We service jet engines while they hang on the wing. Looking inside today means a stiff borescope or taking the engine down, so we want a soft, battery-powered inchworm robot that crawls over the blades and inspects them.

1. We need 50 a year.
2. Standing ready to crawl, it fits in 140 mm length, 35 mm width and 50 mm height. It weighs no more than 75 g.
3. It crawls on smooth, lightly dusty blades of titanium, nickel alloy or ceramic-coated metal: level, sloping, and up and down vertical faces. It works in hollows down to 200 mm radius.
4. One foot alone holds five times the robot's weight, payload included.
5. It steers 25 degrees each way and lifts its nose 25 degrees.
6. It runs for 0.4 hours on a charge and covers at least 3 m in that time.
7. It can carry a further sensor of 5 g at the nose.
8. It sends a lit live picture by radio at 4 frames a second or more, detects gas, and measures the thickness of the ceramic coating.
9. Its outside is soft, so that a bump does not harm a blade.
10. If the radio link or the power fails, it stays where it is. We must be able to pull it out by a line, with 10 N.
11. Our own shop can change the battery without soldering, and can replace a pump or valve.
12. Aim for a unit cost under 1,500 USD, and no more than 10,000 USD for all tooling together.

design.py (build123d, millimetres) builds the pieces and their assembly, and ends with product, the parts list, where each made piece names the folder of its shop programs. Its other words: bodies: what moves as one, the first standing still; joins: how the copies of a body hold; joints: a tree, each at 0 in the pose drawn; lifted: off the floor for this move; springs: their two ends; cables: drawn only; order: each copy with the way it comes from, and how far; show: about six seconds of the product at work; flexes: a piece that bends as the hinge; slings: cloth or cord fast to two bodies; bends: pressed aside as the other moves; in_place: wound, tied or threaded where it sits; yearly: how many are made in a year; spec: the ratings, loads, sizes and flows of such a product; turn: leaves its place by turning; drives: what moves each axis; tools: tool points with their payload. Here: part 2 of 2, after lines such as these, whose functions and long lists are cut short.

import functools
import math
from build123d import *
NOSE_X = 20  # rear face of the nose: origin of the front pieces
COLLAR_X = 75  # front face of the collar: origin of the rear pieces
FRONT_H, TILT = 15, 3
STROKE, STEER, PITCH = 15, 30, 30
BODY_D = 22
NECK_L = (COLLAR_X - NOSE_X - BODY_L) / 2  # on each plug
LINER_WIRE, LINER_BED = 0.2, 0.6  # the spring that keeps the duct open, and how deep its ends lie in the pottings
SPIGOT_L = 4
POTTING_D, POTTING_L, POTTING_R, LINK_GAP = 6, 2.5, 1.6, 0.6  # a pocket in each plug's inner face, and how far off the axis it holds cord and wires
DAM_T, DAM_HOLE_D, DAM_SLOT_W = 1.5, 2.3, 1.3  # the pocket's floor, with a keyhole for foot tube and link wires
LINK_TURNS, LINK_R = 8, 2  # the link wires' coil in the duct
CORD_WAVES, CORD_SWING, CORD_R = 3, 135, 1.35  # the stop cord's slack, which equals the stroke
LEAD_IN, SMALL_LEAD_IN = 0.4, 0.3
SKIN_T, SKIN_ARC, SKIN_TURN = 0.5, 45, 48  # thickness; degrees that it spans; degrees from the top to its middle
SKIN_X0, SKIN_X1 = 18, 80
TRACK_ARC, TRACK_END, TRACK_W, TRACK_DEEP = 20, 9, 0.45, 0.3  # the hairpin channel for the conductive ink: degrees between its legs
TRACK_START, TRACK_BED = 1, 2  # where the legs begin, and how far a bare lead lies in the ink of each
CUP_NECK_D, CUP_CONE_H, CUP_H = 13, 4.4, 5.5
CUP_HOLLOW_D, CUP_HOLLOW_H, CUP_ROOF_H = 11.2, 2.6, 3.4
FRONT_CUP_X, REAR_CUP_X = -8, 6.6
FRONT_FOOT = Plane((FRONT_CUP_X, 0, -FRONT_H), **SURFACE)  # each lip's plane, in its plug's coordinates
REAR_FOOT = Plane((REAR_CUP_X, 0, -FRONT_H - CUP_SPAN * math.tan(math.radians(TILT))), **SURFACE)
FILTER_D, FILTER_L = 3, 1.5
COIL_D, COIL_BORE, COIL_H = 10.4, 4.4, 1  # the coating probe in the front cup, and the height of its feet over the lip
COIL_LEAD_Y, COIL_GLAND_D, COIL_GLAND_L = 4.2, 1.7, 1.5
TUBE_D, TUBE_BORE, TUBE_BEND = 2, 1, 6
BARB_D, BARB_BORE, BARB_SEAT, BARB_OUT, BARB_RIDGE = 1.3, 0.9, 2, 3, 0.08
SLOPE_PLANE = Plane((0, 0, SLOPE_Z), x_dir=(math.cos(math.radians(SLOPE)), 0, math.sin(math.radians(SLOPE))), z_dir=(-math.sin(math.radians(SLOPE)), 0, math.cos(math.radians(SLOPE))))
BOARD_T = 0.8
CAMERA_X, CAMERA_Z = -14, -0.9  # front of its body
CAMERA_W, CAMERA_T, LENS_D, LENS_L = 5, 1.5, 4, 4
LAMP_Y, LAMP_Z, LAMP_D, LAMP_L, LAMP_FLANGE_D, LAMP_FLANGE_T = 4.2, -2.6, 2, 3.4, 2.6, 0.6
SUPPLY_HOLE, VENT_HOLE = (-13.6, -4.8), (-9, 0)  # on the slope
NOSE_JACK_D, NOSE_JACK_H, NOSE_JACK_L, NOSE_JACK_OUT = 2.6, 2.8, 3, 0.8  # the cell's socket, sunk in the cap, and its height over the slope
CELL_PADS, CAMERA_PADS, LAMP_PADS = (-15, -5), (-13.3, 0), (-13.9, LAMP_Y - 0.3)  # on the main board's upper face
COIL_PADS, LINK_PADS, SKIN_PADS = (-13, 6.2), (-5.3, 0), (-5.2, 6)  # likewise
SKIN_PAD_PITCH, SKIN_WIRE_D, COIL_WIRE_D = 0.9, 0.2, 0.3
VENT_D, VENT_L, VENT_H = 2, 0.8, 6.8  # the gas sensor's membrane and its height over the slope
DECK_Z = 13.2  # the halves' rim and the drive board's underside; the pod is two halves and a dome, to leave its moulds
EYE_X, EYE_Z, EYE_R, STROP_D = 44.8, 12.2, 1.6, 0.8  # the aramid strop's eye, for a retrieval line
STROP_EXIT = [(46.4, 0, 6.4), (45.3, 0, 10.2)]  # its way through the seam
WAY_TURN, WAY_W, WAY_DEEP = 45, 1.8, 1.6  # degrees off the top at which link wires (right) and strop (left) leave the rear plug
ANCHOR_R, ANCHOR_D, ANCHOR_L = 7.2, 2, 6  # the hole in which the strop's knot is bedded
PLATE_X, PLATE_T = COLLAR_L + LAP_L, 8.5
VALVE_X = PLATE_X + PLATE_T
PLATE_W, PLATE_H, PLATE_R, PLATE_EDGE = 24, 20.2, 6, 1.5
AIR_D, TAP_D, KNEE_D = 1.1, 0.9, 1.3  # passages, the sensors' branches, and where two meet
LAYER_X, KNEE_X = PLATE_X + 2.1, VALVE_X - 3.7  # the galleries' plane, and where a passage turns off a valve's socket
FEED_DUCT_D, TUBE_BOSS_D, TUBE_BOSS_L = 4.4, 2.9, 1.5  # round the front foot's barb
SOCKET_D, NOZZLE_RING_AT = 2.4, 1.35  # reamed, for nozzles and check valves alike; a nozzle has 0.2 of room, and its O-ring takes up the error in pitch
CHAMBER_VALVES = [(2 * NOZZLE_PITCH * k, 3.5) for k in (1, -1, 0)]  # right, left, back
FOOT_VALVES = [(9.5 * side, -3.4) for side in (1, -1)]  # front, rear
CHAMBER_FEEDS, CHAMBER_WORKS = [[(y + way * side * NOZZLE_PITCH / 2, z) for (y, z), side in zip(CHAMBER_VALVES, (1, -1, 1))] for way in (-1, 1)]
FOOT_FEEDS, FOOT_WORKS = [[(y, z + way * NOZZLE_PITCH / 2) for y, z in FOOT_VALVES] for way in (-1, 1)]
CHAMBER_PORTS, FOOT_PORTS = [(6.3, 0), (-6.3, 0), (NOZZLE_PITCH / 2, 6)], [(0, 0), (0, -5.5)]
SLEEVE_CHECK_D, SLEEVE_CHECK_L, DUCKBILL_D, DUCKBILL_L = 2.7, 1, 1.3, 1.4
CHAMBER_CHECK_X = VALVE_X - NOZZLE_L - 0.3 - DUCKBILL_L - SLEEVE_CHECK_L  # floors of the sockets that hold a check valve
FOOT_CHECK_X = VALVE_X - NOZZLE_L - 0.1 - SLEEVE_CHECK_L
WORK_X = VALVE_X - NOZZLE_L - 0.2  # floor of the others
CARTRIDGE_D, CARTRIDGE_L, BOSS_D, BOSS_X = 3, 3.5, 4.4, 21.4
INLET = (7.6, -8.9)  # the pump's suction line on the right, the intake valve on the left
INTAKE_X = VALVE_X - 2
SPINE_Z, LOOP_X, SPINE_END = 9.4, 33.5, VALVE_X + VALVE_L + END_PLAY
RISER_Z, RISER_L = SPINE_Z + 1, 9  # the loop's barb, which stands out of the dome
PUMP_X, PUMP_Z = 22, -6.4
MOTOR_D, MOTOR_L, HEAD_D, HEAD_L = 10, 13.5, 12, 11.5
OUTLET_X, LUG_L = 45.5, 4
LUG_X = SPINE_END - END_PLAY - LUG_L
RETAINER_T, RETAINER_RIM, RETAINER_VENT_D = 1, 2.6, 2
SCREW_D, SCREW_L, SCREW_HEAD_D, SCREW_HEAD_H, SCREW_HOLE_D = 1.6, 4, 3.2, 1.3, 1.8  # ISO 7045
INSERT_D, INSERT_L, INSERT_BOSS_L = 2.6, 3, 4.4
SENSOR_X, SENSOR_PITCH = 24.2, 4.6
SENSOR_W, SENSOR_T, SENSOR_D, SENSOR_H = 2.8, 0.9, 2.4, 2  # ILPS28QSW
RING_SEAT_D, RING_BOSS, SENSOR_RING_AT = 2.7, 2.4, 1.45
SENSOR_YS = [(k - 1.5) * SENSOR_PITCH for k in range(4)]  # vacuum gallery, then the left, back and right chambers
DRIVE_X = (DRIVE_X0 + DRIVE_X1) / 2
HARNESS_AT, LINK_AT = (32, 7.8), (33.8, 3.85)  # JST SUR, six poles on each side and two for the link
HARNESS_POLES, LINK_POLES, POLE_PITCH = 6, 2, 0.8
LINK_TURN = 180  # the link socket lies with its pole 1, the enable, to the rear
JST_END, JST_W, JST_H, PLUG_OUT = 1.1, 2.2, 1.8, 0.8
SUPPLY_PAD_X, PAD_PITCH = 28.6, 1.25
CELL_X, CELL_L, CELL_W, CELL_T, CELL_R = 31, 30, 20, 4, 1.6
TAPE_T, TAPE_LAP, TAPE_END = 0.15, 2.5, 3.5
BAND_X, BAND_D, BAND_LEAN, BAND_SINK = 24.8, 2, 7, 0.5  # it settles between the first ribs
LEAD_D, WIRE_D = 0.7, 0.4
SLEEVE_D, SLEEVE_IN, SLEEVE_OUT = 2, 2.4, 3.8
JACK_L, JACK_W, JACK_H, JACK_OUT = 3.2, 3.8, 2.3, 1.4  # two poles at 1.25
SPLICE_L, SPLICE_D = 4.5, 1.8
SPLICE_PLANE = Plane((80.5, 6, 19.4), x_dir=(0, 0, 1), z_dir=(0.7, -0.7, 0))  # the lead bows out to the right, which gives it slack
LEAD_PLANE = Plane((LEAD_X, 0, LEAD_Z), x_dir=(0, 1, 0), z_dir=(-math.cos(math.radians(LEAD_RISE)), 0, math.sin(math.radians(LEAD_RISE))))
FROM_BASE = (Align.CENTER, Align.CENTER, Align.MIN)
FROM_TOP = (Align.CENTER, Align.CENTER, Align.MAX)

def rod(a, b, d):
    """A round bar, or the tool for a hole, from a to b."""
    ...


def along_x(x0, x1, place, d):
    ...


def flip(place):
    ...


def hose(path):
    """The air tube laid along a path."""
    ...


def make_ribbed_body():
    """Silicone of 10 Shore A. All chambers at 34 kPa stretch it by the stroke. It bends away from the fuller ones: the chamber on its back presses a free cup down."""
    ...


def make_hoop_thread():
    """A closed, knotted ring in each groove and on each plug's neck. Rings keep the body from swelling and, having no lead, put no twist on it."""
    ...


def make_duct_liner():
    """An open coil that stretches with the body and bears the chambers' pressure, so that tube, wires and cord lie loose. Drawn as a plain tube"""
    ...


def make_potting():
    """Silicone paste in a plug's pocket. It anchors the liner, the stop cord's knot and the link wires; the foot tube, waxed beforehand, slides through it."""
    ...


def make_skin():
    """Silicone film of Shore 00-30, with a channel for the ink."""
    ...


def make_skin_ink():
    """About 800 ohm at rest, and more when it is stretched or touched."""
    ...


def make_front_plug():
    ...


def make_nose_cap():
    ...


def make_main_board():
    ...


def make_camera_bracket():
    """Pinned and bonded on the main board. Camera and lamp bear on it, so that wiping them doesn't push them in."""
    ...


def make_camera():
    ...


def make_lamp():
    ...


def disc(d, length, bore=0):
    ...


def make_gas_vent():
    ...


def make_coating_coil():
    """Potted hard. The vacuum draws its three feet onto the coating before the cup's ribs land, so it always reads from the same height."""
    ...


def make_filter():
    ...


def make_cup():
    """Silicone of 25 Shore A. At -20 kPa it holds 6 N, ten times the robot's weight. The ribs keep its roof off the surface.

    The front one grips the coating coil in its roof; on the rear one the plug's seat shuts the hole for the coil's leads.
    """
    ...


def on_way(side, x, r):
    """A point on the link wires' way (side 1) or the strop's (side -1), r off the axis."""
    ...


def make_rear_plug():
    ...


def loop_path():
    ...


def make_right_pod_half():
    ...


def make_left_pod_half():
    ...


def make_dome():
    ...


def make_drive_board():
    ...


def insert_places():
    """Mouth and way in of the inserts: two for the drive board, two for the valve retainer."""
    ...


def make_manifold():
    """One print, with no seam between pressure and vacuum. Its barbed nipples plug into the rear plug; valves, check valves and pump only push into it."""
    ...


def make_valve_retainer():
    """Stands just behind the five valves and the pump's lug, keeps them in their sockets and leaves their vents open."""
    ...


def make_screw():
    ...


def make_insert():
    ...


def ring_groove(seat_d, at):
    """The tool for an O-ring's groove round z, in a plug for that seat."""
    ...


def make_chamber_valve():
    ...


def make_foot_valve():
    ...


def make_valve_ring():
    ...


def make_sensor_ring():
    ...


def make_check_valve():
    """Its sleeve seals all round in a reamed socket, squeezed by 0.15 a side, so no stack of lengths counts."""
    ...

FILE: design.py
def cartridge():
    with BuildPart() as valve:
        Cylinder(CARTRIDGE_D / 2, CARTRIDGE_L, align=FROM_BASE)
        chamfer(valve.edges().sort_by(Axis.Z)[0], SMALL_LEAD_IN)
        Cylinder(AIR_D / 2, 1.2, align=FROM_BASE, mode=Mode.SUBTRACT)
        with Locations((0, 0, CARTRIDGE_L)):
            Hole(1, 1)
    return valve.part


def make_relief_valve():
    return cartridge()


def make_intake_valve():
    return cartridge()


def barbed(length):
    """A steel tube, pointed at z = length. Its ridge is left off"""
    with BuildPart() as barb:
        add(disc(BARB_D, length, BARB_BORE))
        chamfer(barb.edges().group_by(Axis.Z)[-1].sort_by(SortBy.RADIUS)[-1], (BARB_D - TUBE_BORE) / 2)
    return barb.part


def make_barb():
    return barbed(BARB_SEAT + BARB_OUT)


def make_riser():
    return barbed(RISER_L)


def make_pump():
    """Motor and diaphragm head in line; the outlet points up, the inlet forward."""
    outlet, lug, inlet, top = OUTLET_X - PUMP_X, LUG_X - PUMP_X, (INLET[0], INLET[1] - PUMP_Z), HEAD_D / 2 + 0.5
    with BuildPart() as pump:
        add([along_x(0, MOTOR_L, (0, 0), MOTOR_D), along_x(MOTOR_L, MOTOR_L + HEAD_L, (0, 0), HEAD_D)])
        chamfer(pump.edges().filter_by(GeomType.CIRCLE).group_by(Axis.X)[0] + pump.edges().filter_by(GeomType.CIRCLE).group_by(Axis.X)[-1], LEAD_IN)
        with BuildSketch(Plane.YZ.offset(lug)):
            SlotCenterPoint(Vector(inlet) / 2, inlet, 2.6)
        extrude(amount=LUG_L)
        add([along_x(lug - BARB_OUT, lug, inlet, BARB_D), rod((outlet, 0, 0), (outlet, 0, top), TUBE_D), rod((outlet, 0, top), (outlet, 0, top + BARB_OUT), BARB_D)])
        add([along_x(lug - BARB_OUT, lug, inlet, BARB_BORE), rod((outlet, 0, top), (outlet, 0, top + BARB_OUT), BARB_BORE)], mode=Mode.SUBTRACT)
    return pump.part


def make_pressure_loop():
    return hose(loop_path())


def make_suction_tube():
    return disc(TUBE_D, LUG_X - VALVE_X - BARB_SEAT, TUBE_BORE)


def make_front_foot_tube():
    """Runs from the manifold through the duct and down into the front cup's stem; it stretches with the body."""
    corner, end = [FRONT_FOOT.from_local_coords((0, 0, h)) for h in (FRONT_H / FRONT_FOOT.z_dir.Z, CUP_H + 0.3)]
    with BuildLine(Plane.XZ) as path:
        FilletPolyline((COLLAR_X - NOSE_X + PLATE_X - TUBE_BOSS_L, 0), (corner.X, 0), (end.X, end.Z), radius=TUBE_BEND)
    return hose(path.wire())


def make_pressure_sensor():
    with BuildPart() as sensor:
        Box(SENSOR_W, SENSOR_W, SENSOR_T, align=FROM_TOP)
        Cylinder(SENSOR_D / 2, SENSOR_H, align=FROM_TOP)
        add(ring_groove(RING_SEAT_D, -SENSOR_RING_AT), mode=Mode.SUBTRACT)
        with Locations((0, 0, -SENSOR_H)):
            Cylinder(0.6, 0.3, align=FROM_BASE, mode=Mode.SUBTRACT)
    return sensor.part


def plug_tongue(poles, height):
    with BuildPart() as tongue:
        Box((poles + 1) * POLE_PITCH, JST_W - 0.9, height, align=FROM_TOP)
        with Locations((0, JST_W / 2 - 0.4, 0)):
            Box(1.2, 0.4, height, align=FROM_TOP)  # key
    return Pos(0, 0, -0.5) * tongue.part


def board_socket(poles):
    with BuildPart() as socket:
        Box(poles * POLE_PITCH + 2 * JST_END, JST_W, JST_H, align=FROM_TOP)
        add(plug_tongue(poles, JST_H), mode=Mode.SUBTRACT)
    return socket.part


def board_plug(poles):
    with BuildPart() as plug:
        with Locations((0, 0, -JST_H)):
            Box((poles + 2) * POLE_PITCH, JST_W - 0.4, PLUG_OUT, align=FROM_TOP)
        add(plug_tongue(poles, JST_H - 0.5))
    return plug.part


def make_harness_socket():
    return board_socket(HARNESS_POLES)


def make_harness_plug():
    return board_plug(HARNESS_POLES)


def make_link_socket():
    return board_socket(LINK_POLES)


def make_link_plug():
    return board_plug(LINK_POLES)


def nose_tongue():
    with BuildPart() as tongue:
        with BuildSketch(Plane.XY.offset(NOSE_JACK_L)):
            Circle(NOSE_JACK_D / 2 - 0.35)
            with Locations((NOSE_JACK_D / 2, 0)):
                Rectangle(1.3, NOSE_JACK_D, mode=Mode.SUBTRACT)  # key
        extrude(amount=1 - NOSE_JACK_L)
    return tongue.part


def make_nose_socket():
    with BuildPart() as socket:
        Cylinder(NOSE_JACK_D / 2, NOSE_JACK_L, align=FROM_BASE)
        chamfer(socket.edges().sort_by(Axis.Z)[0], SMALL_LEAD_IN)
        add(nose_tongue(), mode=Mode.SUBTRACT)
    return socket.part


def make_nose_plug():
    with BuildPart() as plug:
        with Locations((0, 0, NOSE_JACK_L)):
            Cylinder(NOSE_JACK_D / 2 - 0.25, NOSE_JACK_OUT, align=FROM_BASE)
        chamfer(plug.edges().sort_by(Axis.Z)[-1], SMALL_LEAD_IN)
        add(nose_tongue())
    return plug.part


def pouch(less):
    with BuildPart() as cell:
        with BuildSketch(Plane.YZ.offset(-CELL_L / 2)):
            with Locations((0, CELL_T / 2)):
                RectangleRounded(CELL_W - 2 * less, CELL_T - 2 * less, CELL_R - less)
        extrude(amount=CELL_L - (TAPE_END if less else 0))
    return cell.part


def make_cell():
    with BuildPart() as cell:
        add(pouch(TAPE_T))
        fillet(cell.faces().sort_by(Axis.X)[0].edges(), 0.5)
    return cell.part


def make_cell_tape():
    """The cell's protection board and folded seams, under polyimide tape."""
    with BuildPart() as tape:
        add(pouch(0))
        fillet(tape.faces().sort_by(Axis.X)[-1].edges(), 0.9)
        add(pouch(TAPE_T), mode=Mode.SUBTRACT)
        with Locations((-TAPE_END, 0, 0)):
            Box(CELL_L, CELL_W - 2 * TAPE_LAP, 3 * CELL_T, mode=Mode.SUBTRACT)
    return tape.part


def make_band():
    """An elastic ring as it lies stretched round body and cell."""
    upright = 1 / math.cos(math.radians(BAND_LEAN))
    big, small = (BODY_D + BAND_D) / 2 - BAND_SINK, CELL_R + BAND_D / 2 - BAND_SINK / 3
    corner = Vector(CELL_W / 2 - CELL_R, (BODY_D / 2 + CELL_T) * upright - CELL_R)
    angle = math.atan2(corner.Y, corner.X) - math.acos((big - small) / corner.length)
    out = Vector(math.cos(angle), math.sin(angle))
    left = lambda v: (-v.X, v.Y)
    low, high, top = out * big, corner + out * small, corner + (0, small)
    with BuildPart() as band:
        with BuildLine() as path:
            ThreePointArc(left(low), (0, -big), low)
            Line(low, high)
            TangentArc(high, top, tangent=high - low)
            Line(top, left(top))
            TangentArc(left(top), left(high), tangent=(-1, 0))
            Line(left(high), left(low))
        ring = path.wire()
        with BuildSketch(Plane(ring @ 0, z_dir=ring % 0)):
            Circle(BAND_D / 2)
        sweep(path=ring)
    return band.part


def make_lead_sleeve():
    return disc(SLEEVE_D, SLEEVE_IN + SLEEVE_OUT, SLEEVE_D - 0.5)


def make_splice_sleeve():
    return disc(SPLICE_D, SPLICE_L, SPLICE_D - 0.3)


def jack_tongue():
    with BuildPart() as tongue:
        with Locations((0, 0, JACK_L)):
            Box(JACK_W - 0.8, JACK_H - 1, JACK_L - 1, align=FROM_TOP)
            with Locations((0, JACK_H / 2 - 0.4, 0)):
                Box(0.8, 0.4, JACK_L - 1, align=FROM_TOP)  # key
    return tongue.part


def make_supply_socket():
    with BuildPart() as socket:
        Box(JACK_W, JACK_H, JACK_L, align=FROM_BASE)
        chamfer(socket.edges().group_by(Axis.Z)[0], 0.3)
        add(jack_tongue(), mode=Mode.SUBTRACT)
    return socket.part


def make_supply_plug():
    with BuildPart() as plug:
        with Locations((0, 0, JACK_L)):
            Box(JACK_W - 0.4, JACK_H - 0.3, JACK_OUT, align=FROM_BASE)
        chamfer(plug.edges().group_by(Axis.Z)[-1], 0.3)
        add(jack_tongue())
    return plug.part


STANCE = Pos(NOSE_X + FRONT_CUP_X, 0, 0) * Rot(0, -TILT, 0) * Pos(-NOSE_X - FRONT_CUP_X, 0, FRONT_H)  # from the body's axis to the surface
FRONT, REAR, BODY = [STANCE * Pos(x, 0, 0) for x in (NOSE_X, COLLAR_X, NOSE_X + NECK_L)]
REARWARD, FORWARD = Rot(0, 90, 0), Rot(0, -90, 0)
ON_SLOPE, ON_LEAD = FRONT * SLOPE_PLANE.location, REAR * LEAD_PLANE.location
FEET = [FRONT * FRONT_FOOT.location, REAR * REAR_FOOT.location]
ON_BACK = STANCE * Pos(CELL_X, 0, BODY_D / 2)
ON_SKIN = STANCE * Pos(SKIN_X0, 0, 0) * Rot(-SKIN_TURN - SKIN_ARC / 2, 0, 0)
POTTING_XS = [NOSE_X + NECK_L, COLLAR_X - NECK_L]  # their faces toward the body
NOZZLES = [place for pair in zip(CHAMBER_FEEDS + FOOT_FEEDS, CHAMBER_WORKS + FOOT_WORKS) for place in pair]

if __name__ == "__main__":
    cup, air_filter, barb, potting, screw, insert = make_cup(), make_filter(), make_barb(), make_potting(), make_screw(), make_insert()
    chamber_valve, foot_valve, valve_ring, sensor_ring = make_chamber_valve(), make_foot_valve(), make_valve_ring(), make_sensor_ring()
    check, sensor, socket, plug = make_check_valve(), make_pressure_sensor(), make_harness_socket(), make_harness_plug()
    sockets = [REAR * Pos(HARNESS_AT[0], side * HARNESS_AT[1], DECK_Z) * Rot(0, 0, 90 - 90 * side) for side in (1, -1)]
    inserts = [REAR * Plane(mouth, z_dir=-Vector(way_in)).location for mouth, way_in in insert_places()]
    assembly = Compound(children=[
        BODY * make_ribbed_body(),  # Ribbed body-1
        BODY * make_hoop_thread(),  # Hoop thread-1
        BODY * Pos(-LINER_BED, 0, 0) * REARWARD * make_duct_liner(),  # Duct liner-1
        ON_SKIN * make_skin(),  # Skin-1
        ON_SKIN * make_skin_ink(),  # Skin ink-1
        FRONT * make_front_plug(),  # Front plug-1
        FRONT * make_nose_cap(),  # Nose cap-1
        ON_SLOPE * Pos(0, 0, -BOARD_T) * make_main_board(),  # Main board-1
        FRONT * make_camera_bracket(),  # Camera bracket-1
        FRONT * Pos(CAMERA_X, 0, CAMERA_Z) * FORWARD * make_camera(),  # Camera-1
        FRONT * Pos(CAMERA_X, LAMP_Y, LAMP_Z) * FORWARD * make_lamp(),  # Lamp-1
        ON_SLOPE * Pos(*VENT_HOLE, VENT_H) * make_gas_vent(),  # Gas vent-1
        ON_SLOPE * Pos(*SUPPLY_HOLE, NOSE_JACK_H) * make_nose_socket(),  # Nose socket-1
        ON_SLOPE * Pos(*SUPPLY_HOLE, NOSE_JACK_H) * make_nose_plug(),  # Nose plug-1
        FEET[0] * Pos(0, 0, COIL_H) * make_coating_coil(),  # Coating coil-1
        *[foot * cup for foot in FEET],  # Cup
        *[foot * Pos(0, 0, CUP_ROOF_H) * air_filter for foot in FEET],  # Filter
        FRONT * make_front_foot_tube(),  # Front foot tube-1
        *[STANCE * Plane((x, 0, 0), x_dir=(0, way, 0), z_dir=(way, 0, 0)).location * potting for x, way in zip(POTTING_XS, (1, -1))],  # Potting
        REAR * make_rear_plug(),  # Rear plug-1
        REAR * make_right_pod_half(),  # Right pod half-1
        REAR * make_left_pod_half(),  # Left pod half-1
        REAR * make_dome(),  # Dome-1
        REAR * make_manifold(),  # Manifold-1
        *[REAR * Pos(VALVE_X, *place) * REARWARD * Rot(0, 0, 90) * chamber_valve for place in CHAMBER_VALVES],  # Chamber valve
        *[REAR * Pos(VALVE_X, *place) * REARWARD * foot_valve for place in FOOT_VALVES],  # Foot valve
        *[REAR * Pos(VALVE_X - NOZZLE_RING_AT, *place) * REARWARD * valve_ring for place in NOZZLES],  # Valve ring
        *[REAR * Pos(CHAMBER_CHECK_X + SLEEVE_CHECK_L, *place) * FORWARD * check for place in CHAMBER_FEEDS],  # Check valve
        *[REAR * Pos(FOOT_CHECK_X, *place) * REARWARD * check for place in FOOT_FEEDS],  # Check valve
        REAR * Pos(SPINE_END - CARTRIDGE_L, 0, SPINE_Z) * REARWARD * make_relief_valve(),  # Relief valve-1
        REAR * Pos(INTAKE_X, *flip(INLET)) * REARWARD * make_intake_valve(),  # Intake valve-1
        REAR * Pos(PLATE_X - TUBE_BOSS_L + BARB_SEAT, *FOOT_PORTS[0]) * FORWARD * barb,  # Barb-1
        REAR * Pos(VALVE_X, *INLET) * REARWARD * barb,  # Barb-2
        REAR * Pos(LOOP_X, 0, RISER_Z) * make_riser(),  # Riser-1
        REAR * Pos(PUMP_X, 0, PUMP_Z) * make_pump(),  # Pump-1
        REAR * Plane.YZ.offset(SPINE_END).location * make_valve_retainer(),  # Valve retainer-1
        *[place * insert for place in inserts],  # Insert
        *[place * Pos(0, 0, t) * screw for place, t in zip(inserts, (BOARD_T, BOARD_T, RETAINER_T, RETAINER_T))],  # Screw
        REAR * Pos(VALVE_X + BARB_SEAT, *INLET) * REARWARD * make_suction_tube(),  # Suction tube-1
        REAR * make_pressure_loop(),  # Pressure loop-1
        REAR * Pos(DRIVE_X, 0, DECK_Z) * make_drive_board(),  # Drive board-1
        *[REAR * Pos(SENSOR_X, y, DECK_Z) * sensor for y in SENSOR_YS],  # Pressure sensor
        *[REAR * Pos(SENSOR_X, y, DECK_Z - SENSOR_RING_AT) * sensor_ring for y in SENSOR_YS],  # Sensor ring
        *[place * socket for place in sockets],  # Harness socket
        *[place * plug for place in sockets],  # Harness plug
        REAR * Pos(*LINK_AT, DECK_Z) * Rot(0, 0, LINK_TURN) * make_link_socket(),  # Link socket-1
        REAR * Pos(*LINK_AT, DECK_Z) * Rot(0, 0, LINK_TURN) * make_link_plug(),  # Link plug-1
        ON_BACK * make_cell(),  # Cell-1
        ON_BACK * make_cell_tape(),  # Cell tape-1
        STANCE * Pos(BAND_X, 0, 0) * Rot(0, BAND_LEAN, 0) * Plane.YZ.location * make_band(),  # Band-1
        ON_LEAD * Pos(0, 0, -SLEEVE_IN) * make_lead_sleeve(),  # Lead sleeve-1
        ON_LEAD * Pos(0, 0, SLEEVE_OUT) * make_supply_socket(),  # Supply socket-1
        ON_LEAD * Pos(0, 0, SLEEVE_OUT) * make_supply_plug(),  # Supply plug-1
        STANCE * SPLICE_PLANE.location * Pos(0, 0, -SPLICE_L / 2) * make_splice_sleeve(),  # Splice sleeve-1
    ])


def placed(point):
    """Where a point of the body's frame stands over the surface."""
    return (STANCE * Pos(Vector(point))).position


def turned(way):
    return tuple(round(v, 4) for v in placed(way) - placed((0, 0, 0)))


def front(x, y, z):
    return Vector(NOSE_X + x, y, z)


def rear(x, y, z):
    return Vector(COLLAR_X + x, y, z)


def on_slope(x, y, h):
    return front(*SLOPE_PLANE.from_local_coords((x, y, h)))


def on_lead(y, along):
    return rear(*LEAD_PLANE.from_local_coords((y, 0, along)))


def over_front_lip(y, h):
    return front(*FRONT_FOOT.from_local_coords((0, y, h)))


def cable(d, colour, points):
    """A lead through points."""
    points = [placed(p) for p in points]
    legs = [(b - a).normalized() for a, b in zip(points, points[1:])]
    ways = [legs[0], *((a + b).normalized() for a, b in zip(legs, legs[1:])), legs[-1]]
    through = [["front" if p.X < CENTRE[0] else "rear", [round(v, 2) for v in p], [round(v, 3) for v in way]] for p, way in zip(points, ways)]
    return {"d": d, "finish": colour, "through": through}


def pair(points, across, d=WIRE_D):
    shift = Vector(across).normalized() * (d / 2 + 0.02)
    return [cable(d, colour, [Vector(p) + shift * s for p in points]) for s, colour in ((1, "red pvc"), (-1, "black pvc"))]


def in_duct(share, radius, angle):
    """A point between the pottings, by its share of the way and its angle from the top."""
    x0, x1 = NOSE_X + SPIGOT_L, COLLAR_X - SPIGOT_L
    return Vector(x0 + (x1 - x0) * share, radius * math.sin(math.radians(angle)), radius * math.cos(math.radians(angle)))


def potted(y, z, deep):
    """A straight run in the front potting, and one in the rear one, to that depth."""
    depths = (deep, deep - 0.8, 0.4, -0.4)
    return [Vector(POTTING_XS[0] - depth, y, z) for depth in depths], [Vector(POTTING_XS[1] + depth, y, z) for depth in reversed(depths)]


def stop_cord():
    """Its two knots are tied on the bench, a stroke further apart than the pockets. It lies in waves on the foot tube, not round it."""
    count, ends = 12 * CORD_WAVES, potted(0, -POTTING_R, POTTING_L - 0.3)
    waves = [in_duct(k / count, CORD_R, 180 + CORD_SWING * math.sin(math.tau * CORD_WAVES * k / count)) for k in range(count + 1)]
    return cable(WIRE_D, "#c2a060 thread", [*ends[0], *waves, *ends[1]])


def strop():
    """Braided aramid, good for 500 N: from a knot bedded in the rear plug, along the left valves and out through the seam, to a spliced eye."""
    start = [rear(*on_way(-1, x, r)) for x, r in ((PLATE_X - ANCHOR_L + 0.5, ANCHOR_R), (PLATE_X - 0.8, ANCHOR_R), (PLATE_X + 0.7, ANCHOR_R + 1.3), (BOSS_X - 0.8, PLATE_W / 2 + 0.8))]
    run = [rear(*p) for p in ((23, -11.4, 8.2), (26.4, -12.1, 6.8), (30, -11.6, 5), (34, -11.3, 4.6), (40.6, -11.1, 4.4), (43.2, -8.2, 5), (45.4, -3.4, 5.2), (46.6, -1, 5.4), *STROP_EXIT)]
    eye = [rear(EYE_X - 0.25 * EYE_R * math.cos(a), EYE_R * math.sin(a), EYE_Z + EYE_R * math.cos(a)) for a in (math.radians(135 - 45 * k) for k in range(7))]
    return cable(STROP_D, "white thread", [*start, *run, *eye, run[-1] + (0, -0.2, 0.2)])


def supply_lead(s, colour):
    """From the cell's rear end, in a slack double bow, through the splice to the plug. At 70 long it spans stroke, steering and pitch together."""
    gap = s * (LEAD_D / 2 + 0.02)
    splice = [SPLICE_PLANE.from_local_coords((gap, 0, along)) for along in (-SPLICE_L / 2 - 0.5, SPLICE_L / 2 + 0.5)]
    bow = [(CELL_X + CELL_L / 2, -6, 12.6 + gap), (49, -8.2, 13.5 + gap), (53.5, -12.6, 15.3 + gap), (58.5, -11, 16.5 + gap), (63, 1, 16.9 + gap), (67.5, 12, 17.5 + 1.6 * gap), (71.5, 14.4, 18.5 + 2 * gap), (75.5, 11.8, 19.8 + 2 * gap)]
    plug = SLEEVE_OUT + JACK_L + JACK_OUT
    return cable(LEAD_D, colour, [*bow, *splice, on_lead(0.5 + gap, plug + 3.6), on_lead(s * PAD_PITCH / 2, plug)])


def dome_lead(s, colour):
    gap = s * (LEAD_D / 2 + 0.02)
    return cable(LEAD_D, colour, [on_lead(gap, SLEEVE_OUT), on_lead(gap, -SLEEVE_IN + 0.6), on_lead(gap, -SLEEVE_IN - 0.6), rear(SUPPLY_PAD_X, s * PAD_PITCH / 2, DECK_Z + BOARD_T + 0.3)])


def nose_lead(s, colour, arch):
    x, y, plug = SUPPLY_HOLE[0], SUPPLY_HOLE[1] + s * 0.25, NOSE_JACK_H + NOSE_JACK_L + NOSE_JACK_OUT
    return cable(WIRE_D, colour, [(CELL_X - CELL_L / 2, y, 13.2 + s * 0.4), *[(ax, y, az) for ax, az in arch], on_slope(x, y, plug + 2.2), on_slope(x, y, plug)])


def nose_pigtail(s, colour):
    """From the socket to the board. It is 20 long, so it is soldered with the cap lying beside, and then folds in."""
    fold = [(SUPPLY_HOLE[0], SUPPLY_HOLE[1], NOSE_JACK_H), (-12.8, -4.6, 2), (-11, -4.2, 2.6), (-8, -4.4, 3.2), (-6.4, -3, 2.8), (-7.6, -1.6, 2.4), (-11, -2.4, 1.8), (-13.6, -3.9, 1.5), (CELL_PADS[0], CELL_PADS[1], 0.9)]
    return cable(WIRE_D, colour, [*(on_slope(x, y + s * 0.22, h) for x, y, h in fold), on_slope(CELL_PADS[0], CELL_PADS[1] + s * PAD_PITCH / 2, 0)])


def coil_lead(s, colour):
    """From the coil's gland, up through the front plug and into its own hole in the main board."""
    y, pad = COIL_LEAD_Y + s * (COIL_WIRE_D / 2 + 0.02), COIL_PADS[1] + s * PAD_PITCH / 2
    rise = [over_front_lip(y, CUP_ROOF_H + COIL_GLAND_L), front(-7.7, y, -4), front(-7.7, y, -2.8)]
    return cable(COIL_WIRE_D, colour, [*rise, on_slope(COIL_PADS[0] + 1, pad - 0.8, -BOARD_T - 0.6), on_slope(COIL_PADS[0], pad, -BOARD_T)])


def skin_lead(s, colour):
    """Bedded in one leg of the track when the ink is poured; it runs over the skin's end and in by the cap's notch to its own pad."""
    start, ink, over, pad = SKIN_X0 + TRACK_START, BODY_D / 2 + SKIN_T - TRACK_DEEP / 2, BODY_D / 2 + SKIN_T + SKIN_WIRE_D, SKIN_PADS[1] + s * SKIN_PAD_PITCH / 2
    run = [(start + TRACK_BED, ink, TRACK_ARC / 2), (start + 1, ink, TRACK_ARC / 2), (start, over, TRACK_ARC / 2 - 1), (SKIN_X0 - 0.2, over, 3), (SKIN_X0 - 0.8, 11.1, 1), (SKIN_X0 - 0.9, 9, 1)]
    points = [Vector(x, 0, r).rotate(Axis.X, -SKIN_TURN - s * aside) for x, r, aside in run]
    return cable(SKIN_WIRE_D, colour, [*points, on_slope(SKIN_PADS[0], pad, 1.2), on_slope(SKIN_PADS[0], pad, 0)])


def into_plug(x, y):
    under = DECK_Z - JST_H - PLUG_OUT
    return [rear(x, y + math.copysign(0.3, y), under - 1.1), rear(x, y, under)]


def link_wire(s, colour):
    """From the main board, in a coil that is still loose at the end of the stroke, out past the manifold's corner and in a slack bow to its own plug."""
    y, count, ends = s * LINK_GAP / 2, 8 * LINK_TURNS, potted(s * LINK_GAP / 2, POTTING_R, POTTING_L + DAM_T)
    coil = [in_duct(k / count, LINK_R, s * 14 + 360 * LINK_TURNS * k / count) for k in range(1, count)]
    beside = Vector(0, math.cos(math.radians(WAY_TURN)), -math.sin(math.radians(WAY_TURN))) * y
    out = [rear(*on_way(1, x, r)) + beside for x, r in ((12, POTTING_R), (15.6, POTTING_R), (16.7, 2.8), (16.8, 6.6), (18.2, 9), (BOSS_X - 0.8, PLATE_W / 2 + 0.8))]
    bow = [rear(x, py, z + y) for x, py, z in ((23, 11.6, 8), (26.2, 12.5, 5.8), (29, 12, 4.2), (30, 10.4, 6.6), (30.6, 7.6, 7.8), (32.4, 5.4, 8))]
    return cable(WIRE_D, colour, [on_slope(LINK_PADS[0], s * PAD_PITCH / 2, -BOARD_T), *ends[0], *coil, *ends[1], *out, *bow, *into_plug(LINK_AT[0] - s * POLE_PITCH / 2, LINK_AT[1])])


def to_plug(side, pole_pair, points):
    """A valve's or the pump's two leads, in a bow that lets their plug come out sideways from under the drive board."""
    return pair([*(rear(px, side * py, pz) for px, py, pz in points), *into_plug(HARNESS_AT[0] + 2 * POLE_PITCH * pole_pair, side * HARNESS_AT[1])], (-side, 0, 0))


def moulded(folder, finish, **more):
    return {"folder": folder, "material": "silicone", "finish": finish, **more}


def bought(name, material, finish, grams, **more):
    return {"bought": name, "material": material, "finish": finish, "grams": grams, **more}


def put(copies, way, travel):
    return {"put": copies, "from": list(way), "travel": travel}


def plug_in(copy, side, deep):
    """A plug goes in sideways over the valves and then up into its socket."""
    return {"put": [copy], "path": [list(turned((0, 0, -deep))), [0, side * 12, 0]]}


def at_nozzle(place):
    return rear(WORK_X - 0.2, *place)


def air(bar, start, end):
    return {"of": "air", "bar": bar, "in": list(placed(start)), "out": list(placed(end)), "bore": 0.8}


def copies(name, count):
    return [f"{name}-{n + 1}" for n in range(count)]


CENTRE = list(placed(((NOSE_X + COLLAR_X) / 2, 0, 0)))
UP, DOWN, AHEAD, BEHIND, OFF_SLOPE, OFF_LEAD = [turned(way) for way in ((0, 0, 1), (0, 0, -1), (-1, 0, 0), (1, 0, 0), SLOPE_PLANE.z_dir, LEAD_PLANE.z_dir)]
FROM_SURFACE = (0, 0, -1)
CREAM, MILKY = "#ece0c4 silicone", "translucent white silicone"
CELL = "lithium polymer pouch cell 402030, 3.7 V, 150 mAh, 10 C, protected: its own board cuts off by voltage, current and thermistor"
SOLENOIDS = copies("Chamber valve", 3) + copies("Foot valve", 2)
VALVE_RINGS, SENSORS, SENSOR_RINGS = copies("Valve ring", 10), copies("Pressure sensor", 4), copies("Sensor ring", 4)
HOSE = "silicone air tube 2 x 1"
ON_SKIN_SIDE = Vector(0, math.sin(math.radians(SKIN_TURN)), math.cos(math.radians(SKIN_TURN)))

product = {
    "name": "Soft inchworm inspection robot",
    "yearly": 50,
    "pieces": {
        "Ribbed body": moulded("ribbed_body", CREAM, flexible=True),
        "Front plug": moulded("front_plug", CREAM),
        "Rear plug": moulded("rear_plug", CREAM),
        "Nose cap": moulded("nose_cap", MILKY),
        "Right pod half": moulded("right_pod_half", MILKY),
        "Left pod half": moulded("left_pod_half", MILKY),
        "Dome": moulded("dome", "clear"),
        "Cup": moulded("cup", MILKY),
        "Skin": moulded("skin", CREAM, flexible=True),
        "Manifold": {"folder": "manifold", "material": "resin", "finish": "light grey plastic"},
        "Camera bracket": {"folder": "camera_bracket", "material": "resin", "finish": "light grey plastic"},
        "Valve retainer": {"folder": "valve_retainer", "material": "aluminium 5052-H32", "finish": "aluminium"},
        "Main board": {"folder": "main_board", "material": "FR4", "finish": "green plastic"},
        "Drive board": {"folder": "drive_board", "material": "FR4", "finish": "#2a6f8f plastic"},
        "Hoop thread": bought("aramid cord 0.4, tied in 25 closed rings", "aramid cord", "#c2a060 thread", 0.3, flexible=True),
        "Duct liner": bought("guard spring 5 x 0.2, pitch 0.8, 54 long", "stainless spring steel 301", "stainless steel", 0.25, flexible=True),
        "Skin ink": bought("stretchable conductive polymer ink, 10 S/cm, poured", "silicone", "#b09a72 silicone", 0.02, flexible=True),
        "Pump": bought("diaphragm air pump 12 x 25, 3.7 V 1 W, 0.5 l/min, 80 kPa between its two ports", "steel and plastic", "black plastic", 9),
        "Chamber valve": bought("three-way solenoid air valve 7 x 14, 3.7 V 0.25 W, normally closed, two nozzles, vent at the back", "steel and plastic", "#7fa8c9 plastic", 2.2),
        "Foot valve": bought("three-way solenoid air valve 7 x 14, 3.7 V 0.25 W, normally open, two nozzles, vent at the back", "steel and plastic", "#7fa8c9 plastic", 2.2),
        "Valve ring": bought("O-ring 1.5 x 0.6", "silicone", "red silicone", 0.002),
        "Check valve": bought("sleeved duckbill check valve 2.7", "silicone", "orange silicone", 0.01),

        "Relief valve": bought("umbrella relief valve cartridge 3 x 3.5, opens at 50 kPa", "plastic", "red plastic", 0.03),
        "Intake valve": bought("umbrella vacuum relief valve cartridge 3 x 3.5 with a 20 um screen, opens inward at 20 kPa", "plastic", "green plastic", 0.03),
        "Filter": bought("porous air filter 3 x 1.5, 20 um", "porous HDPE", "white plastic", 0.01),
        "Barb": bought("hose barb 1.3 x 5", "stainless steel 304", "stainless steel", 0.03),
        "Riser": bought("hose barb 1.3 x 9", "stainless steel 304", "stainless steel", 0.05),
        "Screw": {"bought": f"ISO7045 M{SCREW_D}x{SCREW_L}"},
        "Insert": {"bought": f"INSERT M{SCREW_D}x{INSERT_L}"},
        "Front foot tube": bought(HOSE + ", 85 long", "silicone", "white silicone", 0.24, tube=TUBE_D, flexible=True),
        "Suction tube": bought(HOSE + ", 8 long", "silicone", "white silicone", 0.02, tube=TUBE_D, flexible=True),
        "Pressure loop": bought(HOSE + ", 31 long, cured in its bend", "silicone", "white silicone", 0.1, tube=TUBE_D, flexible=True),
        "Pressure sensor": bought("absolute pressure sensor ILPS28QSW, 3 V, 26 to 406 kPa", "ceramic and steel", "stainless steel", 0.04),
        "Sensor ring": bought("O-ring 1.8 x 0.6", "silicone", "red silicone", 0.002),
        "Potting": bought("neutral-curing (alkoxy) silicone adhesive, poured", "silicone", MILKY, 0.07),
        "Harness socket": bought("board connector JST SUR, 6 poles at 0.8", "PA6", "white plastic", 0.03),
        "Harness plug": bought("board connector JST SUR, 6 poles at 0.8", "PA6", "beige plastic", 0.03),
        "Link socket": bought("board connector JST SUR, 2 poles at 0.8", "PA6", "white plastic", 0.02),
        "Link plug": bought("board connector JST SUR, 2 poles at 0.8", "PA6", "beige plastic", 0.02),
        "Nose socket": bought("keyed round micro connector 2.6, 2 poles, 0.5 A", "PA6", "white plastic", 0.03),
        "Nose plug": bought("keyed round micro connector 2.6, 2 poles, 0.5 A", "PA6", "white plastic", 0.02),
        "Camera": bought("camera module 5 x 5, 320 x 320 or binned to 160 x 160, 3 V 10 mW, four-wire serial", "plastic and glass", "black plastic", 0.15),
        "Lamp": bought("white LED 2 mm, 3 V 15 mA", "epoxy", "clear", 0.03),
        "Gas vent": bought("porous vent membrane 2 x 0.8", "PTFE", "white plastic", 0.01),
        "Coating coil": bought("eddy-current sensor coil 10.4 x 4.4, 10 uH, potted, on three wear feet", "copper and epoxy", "copper", 0.35),
        "Cell": bought(CELL, "foil pouch, lithium polymer", "silver foil", 4.3),
        "Cell tape": bought(CELL, "circuit board under polyimide tape", "#e3c82f tape", 0.5),
        "Band": bought("elastic cord 2 mm, tied in a ring of 25", "rubber", "black rubber", 0.35, flexible=True),
        "Lead sleeve": bought("heat-shrink sleeve 2", "polyolefin", "black plastic", 0.01),
        "Splice sleeve": bought("heat-shrink sleeve 1.8", "polyolefin", "#e6d49a plastic", 0.01),
        "Supply socket": bought("wire connector, 2 poles at 1.25, 1 A", "PA6", "white plastic", 0.05),
        "Supply plug": bought("wire connector, 2 poles at 1.25, 1 A", "PA6", "white plastic", 0.05),
    },
    "bodies": {
        "rear": ["Rear plug-1", "Cup-2"],
        "middle": ["Ribbed body-1"],
        "front": ["Front plug-1", "Nose cap-1", "Main board-1", "Camera bracket-1", "Camera-1", "Lamp-1", "Gas vent-1", "Nose socket-1", "Nose plug-1", "Coating coil-1",
                  "Cup-1", "Filter-1", "Potting-1", "Cell-1", "Cell tape-1", "Band-1"],
    },
    # Silicone is glued only to silicone, with neutral-curing (alkoxy) silicone adhesive; whatever else it holds, it grips. Only barbs, inserts and the two cartridges are epoxied into the manifold.
    # For service the pod's seams are slit and glued again. With its three plugs and four screws out, the drive board lifts off and valves and pump pull out.
    # The band is an elastic cord, tied round body and cell with about 1 N.
    "joins": [
        *[[a, b, "glue"] for a, b in [
            ("Ribbed body-1", "Front plug-1"), ("Ribbed body-1", "Rear plug-1"), ("Nose cap-1", "Front plug-1"), ("Cup-1", "Front plug-1"), ("Cup-2", "Rear plug-1"),
            ("Right pod half-1", "Rear plug-1"), ("Left pod half-1", "Rear plug-1"), ("Left pod half-1", "Right pod half-1"), ("Dome-1", "Right pod half-1"), ("Dome-1", "Left pod half-1"),
            ("Skin-1", "Front plug-1"), ("Skin-1", "Rear plug-1"), ("Skin ink-1", "Skin-1"), ("Front foot tube-1", "Cup-1"), ("Potting-1", "Front plug-1"), ("Potting-2", "Rear plug-1"),
            ("Duct liner-1", "Potting-2"),
            ("Camera bracket-1", "Main board-1"), ("Camera-1", "Camera bracket-1"), ("Lamp-1", "Camera bracket-1"), ("Lead sleeve-1", "Supply socket-1")]],
        *[[copy, "Manifold-1", "glue"] for copy in copies("Barb", 2) + copies("Insert", 4) + ["Riser-1", "Relief valve-1", "Intake valve-1"]],
        *[[copy, "Manifold-1", "press"] for copy in copies("Check valve", 5) + VALVE_RINGS + SENSOR_RINGS],
        *[[ring, SOLENOIDS[k // 2], "press"] for k, ring in enumerate(VALVE_RINGS)],
        *[[ring, sensor, "press"] for ring, sensor in zip(SENSOR_RINGS, SENSORS)],
        *[[copy, "Drive board-1", "solder"] for copy in SENSORS + copies("Harness socket", 2) + ["Link socket-1"]],
        *[[a, b, "press"] for a, b in [
            ("Manifold-1", "Rear plug-1"), ("Main board-1", "Front plug-1"), ("Camera-1", "Nose cap-1"), ("Lamp-1", "Nose cap-1"), ("Gas vent-1", "Nose cap-1"), ("Nose socket-1", "Nose cap-1"),
            ("Coating coil-1", "Cup-1"), ("Filter-1", "Cup-1"), ("Filter-2", "Cup-2"), ("Lead sleeve-1", "Dome-1"),
            ("Front foot tube-1", "Barb-1"), ("Suction tube-1", "Barb-2"), ("Suction tube-1", "Pump-1"), ("Pressure loop-1", "Riser-1"), ("Pressure loop-1", "Pump-1")]],
        ["Hoop thread-1", "Front plug-1", "tie"], ["Hoop thread-1", "Rear plug-1", "tie"],
        ["Band-1", "Ribbed body-1", "tie"], ["Band-1", "Cell tape-1", "tie"],
    ],
    # body.slide is extension and body.turn is steering. The body stretches and bends along its whole length
    # Steering is full from two thirds of the stroke on, since the outer side can only lengthen. The stop cord ends the stroke.
    # Pitch lifts the nose, or presses a free cup onto a convex blade or an upright wall; only on a convex one does the nose dip below the rear cup.
    # Upside down it only holds on: there the pod, once released, weighs on the body with more than the chambers can lift.
    "joints": [
        {"name": "pitch", "type": "hinge", "on": "rear", "moves": "middle", "at": CENTRE, "axis": [0, 1, 0], "range": [-PITCH, PITCH], "flexes": "Ribbed body-1", "lifted": True},
        {"name": "body", "type": "turn-slide", "on": "middle", "moves": "front", "at": CENTRE, "axis": [-1, 0, 0], "about": [0, 0, 1], "range": {"slide": [0, STROKE], "turn": [-STEER, STEER]}, "flexes": "Ribbed body-1"},
    ],
    # Three chambers of 64 mm2, 5.9 off the axis, work as a differential: their sum extends, left against right steers, back against belly pitches.
    # Air: the pump runs all the time, from the vacuum gallery into the pressure gallery. Each cup and each chamber has its own valve and check valve.
    #   Without power a foot valve joins its cup to the vacuum; switched on, it shuts that port and vents the cup at its own back, so the cup slides freely.
    #   A chamber valve fills its chamber, or without power vents it. The three are pulsed in turn to hold their pressures, which also lets the pump's delivery out.
    # A step of 4.5 s: vent the front cup and fill, 3 s; grip; vent the rear cup and the chambers; grip. With the feet swapped it backs out.
    # A grip is tried for 0.3 s and confirmed by the gallery's sensor; if it fails, the cup is vented again, rocked by pitch and steering, and tried anew.
    "drives": [
        {"joint": "body.slide", "by": ["Ribbed body-1", "Front plug-1"], "rated": 7.6, "peak": 9.5, "speed": 5, "with": "body.turn"},
        {"joint": "body.turn", "by": ["Ribbed body-1", "Front plug-1"], "rated": 0.013, "peak": 0.016, "speed": 20, "with": "body.slide"},
        {"joint": "pitch", "by": ["Rear plug-1", "Ribbed body-1"], "rated": 0.015, "peak": 0.019, "speed": 20, "with": "body.slide"},
    ],
    "tools": [{"on": "Camera-1", "at": list(placed(front(CAMERA_X - LENS_L, 0, CAMERA_Z))), "payload_kg": 0.005}],
    "bends": [*[[copy, "Ribbed body-1"] for copy in ("Hoop thread-1", "Skin-1", "Skin ink-1", "Front foot tube-1")], *[["Ribbed body-1", copy] for copy in ("Rear plug-1", "Potting-2", "Duct liner-1")]],
    "slings": [[copy, "rear", "front"] for copy in ("Hoop thread-1", "Skin-1", "Skin ink-1", "Front foot tube-1")],
    # The liner is bedded in both pottings and only follows the stroke: at 0.002 N/mm it neither returns nor holds anything.
    "springs": [{"copy": "Duct liner-1", "from": ["rear", list(placed((POTTING_XS[1] + LINER_BED, 0, 0)))], "to": ["front", list(placed((POTTING_XS[0] - LINER_BED, 0, 0)))]}],
    # Supply: the protected cell, 3.7 V, 0.37 A mean and 0.7 A peak, feeds the drive board through the red and dark lead, its plug and a fuse of 1.5 A; it is charged at that plug.
    # The fine pair feeds the main board through the nose plug and a fuse of 0.25 A. With both plugs out, the cell slips from under the band.
    # On each board a regulator makes 3 V: 10 mA for controller and sensors behind, 40 mA for radio, camera and sensors in the nose. The lamp takes 10 mA from the cell, and 15 from a full one.
    # Right plug: back chamber, front foot and right chamber valves (0.07 A each), on Q1 to Q3. Left plug: pump (0.27 A), rear foot and left chamber valves, on Q4 to Q6.
    # Both plugs have the cell on poles 1, 3 and 5 and a switch on poles 2, 4 and 6.
    # Once a valve has pulled in it is held at half voltage. The drive board reads the cell through a divider, and calls for the way back at 3.7 V under load.
    # The four pressure sensors stand on the drive board; camera, lamp, coating coil and skin have leads to the main board.
    # The link pair has its own plug: yellow, on pole 2, carries data both ways; green, on pole 1, enables the nose's regulator from the drive board's 3 V.
    # Stop and off: a magnet on the dome shuts the drive board's regulator, and so does pulling the supply plug. The nose goes off with it, and under 20 uA are left.
    # All six transistors then open, the body vents, and the check valves keep both cups' vacuum until it leaks away.
    "cables": [
        supply_lead(-1, "#a8323a pvc"), supply_lead(1, "#3a2224 pvc"), dome_lead(-1, "#a8323a pvc"), dome_lead(1, "#3a2224 pvc"),
        nose_lead(1, "#c08a78 pvc", [(13, 14.6), (7.5, 16.3), (2.6, 14.6), (1, 9.4)]), nose_lead(-1, "#7a4a40 pvc", [(13, 13.3), (7.5, 14.2), (3.6, 12.4), (2.1, 8.4)]),
        nose_pigtail(1, "red pvc"), nose_pigtail(-1, "black pvc"),
        link_wire(1, "yellow ptfe"), link_wire(-1, "green ptfe"),
        stop_cord(), strop(),  # aramid, no conductors
        *to_plug(1, -1, [(34.6, 2.5, 6), (34, 3.7, 6.7), (32, 5, 7.3), (29, 6.6, 7.6), (27.6, 8.8, 7.4), (28.8, 9.8, 8.4)]),  # back chamber's valve
        *[lead for side in (1, -1) for lead in to_plug(side, 1, [(38.6, 9, 6.5), (38.6, 10.4, 7.2), (36.6, 11.6, 6.6), (34.8, 10.6, 8)])],  # the other chamber valves
        *[lead for side in (1, -1) for lead in to_plug(side, 0, [(38.6, 11.2, -0.3), (37.8, 12.2, 1.2), (34.6, 12.6, 2), (32.6, 12.4, 5.4), (32, 10.6, 7.8)])],  # foot valves
        *to_plug(-1, -1, [(32, 4.9, -7.4), (33, 6.6, -7.8), (33.6, 9.6, -7.8), (33, 12.2, -6.4), (31.6, 13.3, -3.4), (30, 12.6, 1), (28.6, 12.2, 5), (29.6, 10.4, 7.8)]),  # pump
        cable(0.2, "#c98a2b plastic", [front(CAMERA_X + CAMERA_T, 0, 1.3), front(-11.2, 0, 1.6), front(-9.8, 0, 0.9), front(-10.6, 0, -0.8), on_slope(*CAMERA_PADS, 0)]),  # the camera's flat cable, four cores
        *pair([front(CAMERA_X + LAMP_FLANGE_T, LAMP_Y, LAMP_Z), front(-11.8, LAMP_Y, LAMP_Z + 0.2), on_slope(*LAMP_PADS, 0.1)], (0, 1, 0), 0.3),  # lamp
        coil_lead(1, "red pvc"), coil_lead(-1, "black pvc"),
        skin_lead(-1, "red pvc"), skin_lead(1, "black pvc"),
    ],
    # Tube, wires and cord go through the liner first. Each plug's pocket is filled from its open side, and the plug is pushed home while the paste is wet.
    # Every lead of the nose is soldered on the main board's open upper face, before the cap goes on. The pod closes round a finished air unit.
    "order": [
        {"put": ["Ribbed body-1"]},
        {"put": ["Duct liner-1"], "in_place": "threaded"},
        {"put": ["Front foot tube-1"], "in_place": "threaded"},
        {"group": "rear end", "steps": [{"put": ["Rear plug-1"]}, {"put": ["Potting-2"], "in_place": "poured"}]},
        put(["@rear end"], BEHIND, 8),
        {"group": "front end", "steps": [{"put": ["Front plug-1"]}, {"put": ["Potting-1"], "in_place": "poured"}]},
        put(["@front end"], AHEAD, 8),
        {"put": ["Hoop thread-1"], "in_place": "tied"},
        {"group": "drive board", "steps": [
            {"put": ["Drive board-1"]},
            put(SENSORS, DOWN, 4),
            put(SENSOR_RINGS, DOWN, 3),
            put(copies("Harness socket", 2) + ["Link socket-1"], DOWN, 4)]},
        *[{"group": f"valve {k + 1}", "steps": [{"put": [valve]}, put(VALVE_RINGS[2 * k:2 * k + 2], AHEAD, 2)]} for k, valve in enumerate(SOLENOIDS)],
        {"group": "air unit", "steps": [
            {"put": ["Manifold-1"]},
            put(["Barb-1"], AHEAD, 5),
            put(["Barb-2", "Intake valve-1", "Relief valve-1", "Insert-3", "Insert-4"], BEHIND, 8),
            put(["Riser-1", "Insert-1", "Insert-2"], UP, 5),
            put(copies("Check valve", 5), BEHIND, 8),
            put(["Suction tube-1"], BEHIND, 6),
            *[put([f"@valve {k + 1}"], BEHIND, 20) for k in range(len(SOLENOIDS))],
            put(["Pump-1"], BEHIND, 20),
            put(["Valve retainer-1"], UP, 22),
            put(["Screw-3", "Screw-4"], BEHIND, 6),
            put(["@drive board"], UP, 8),
            put(["Screw-1", "Screw-2"], UP, 6)]},
        put(["@air unit"], BEHIND, 8),
        plug_in("Link plug-1", 1, 2.4),
        plug_in("Harness plug-1", 1, 1.6),
        plug_in("Harness plug-2", -1, 1.6),
        {"group": "front foot", "steps": [{"put": ["Cup-1"]}, put(["Coating coil-1"], FROM_SURFACE, 6)]},
        put(["@front foot"], FROM_SURFACE, 6),
        put(["Cup-2"], FROM_SURFACE, 6),
        put(copies("Filter", 2), FROM_SURFACE, 6),
        {"group": "camera board", "steps": [
            {"put": ["Main board-1"]},
            put(["Camera bracket-1"], OFF_SLOPE, 4),
            put(["Camera-1", "Lamp-1"], AHEAD, 5)]},
        put(["@camera board"], OFF_SLOPE, 4),
        {"group": "skin", "steps": [{"put": ["Skin-1"]}, {"put": ["Skin ink-1"], "in_place": "poured"}]},
        put(["@skin"], turned(ON_SKIN_SIDE), 5),
        {"group": "nose", "steps": [{"put": ["Nose cap-1"]}, put(["Gas vent-1", "Nose socket-1"], OFF_SLOPE, 5)]},
        put(["@nose"], AHEAD, 16),
        put(["Dome-1"], UP, 8),
        {"put": ["Pressure loop-1"], "in_place": "threaded"},  # onto riser and pump, which both stand open
        put(["Right pod half-1"], (0, 1, 0), 18),
        put(["Left pod half-1"], (0, -1, 0), 18),
        put(["Cell-1", "Cell tape-1"], UP, 6),
        {"put": ["Band-1"], "in_place": "tied"},
        put(["Lead sleeve-1"], OFF_LEAD, 6),
        put(["Supply socket-1"], OFF_LEAD, 3),
        put(["Supply plug-1"], OFF_LEAD, 4),
        put(["Nose plug-1"], OFF_SLOPE, 4),
        {"put": ["Splice sleeve-1"], "in_place": "threaded"},
    ],
    "show": [
        {"light": True, "seconds": 0.3},
        {"move": {"body.slide": STROKE}, "seconds": 1},
        {"move": {"body.slide": 0}, "seconds": 0.7},
        {"move": {"body.slide": STROKE * 2 / 3, "pitch": PITCH * 2 / 3}, "seconds": 1},
        {"move": {"pitch": PITCH / 6, "body.turn": STEER}, "seconds": 1},
        {"move": {"body.turn": -STEER}, "seconds": 1.4},
        {"move": {"body.slide": STROKE, "body.turn": 0, "pitch": 0}, "seconds": 0.8},
        {"move": {"body.slide": 0}, "seconds": 0.7},
    ],
    "spec": {
        "size": [127, 30, 42],
        "grams": 65,
        "volts": 3.7,
        "watts": 1.4,
        "run_hours": 0.4,
        "flows": [
            *[air(0.5, at_nozzle(work), front(8, *port)) for work, port in zip(CHAMBER_WORKS, CHAMBER_PORTS)],  # each chamber's valve to its chamber
            *[air(0.2, frame(*foot.from_local_coords((0, 0, CUP_ROOF_H + FILTER_L + 0.4))), at_nozzle(work)) for frame, foot, work in zip((front, rear), (FRONT_FOOT, REAR_FOOT), FOOT_WORKS)],  # each cup to its valve
            *[air(0.5, rear(LOOP_X, 0, SPINE_Z + 2), rear(CHAMBER_CHECK_X - 0.4, *feed)) for feed in CHAMBER_FEEDS],  # the pump's delivery to each chamber's check valve
            *[air(0.2, start, rear(VALVE_X + 1, *INLET)) for start in (*(rear(LAYER_X + 0.7, *feed) for feed in FOOT_FEEDS), rear(INTAKE_X - 0.3, *flip(INLET)))],  # each foot's check valve, and the intake, to the pump
        ],
    },
}
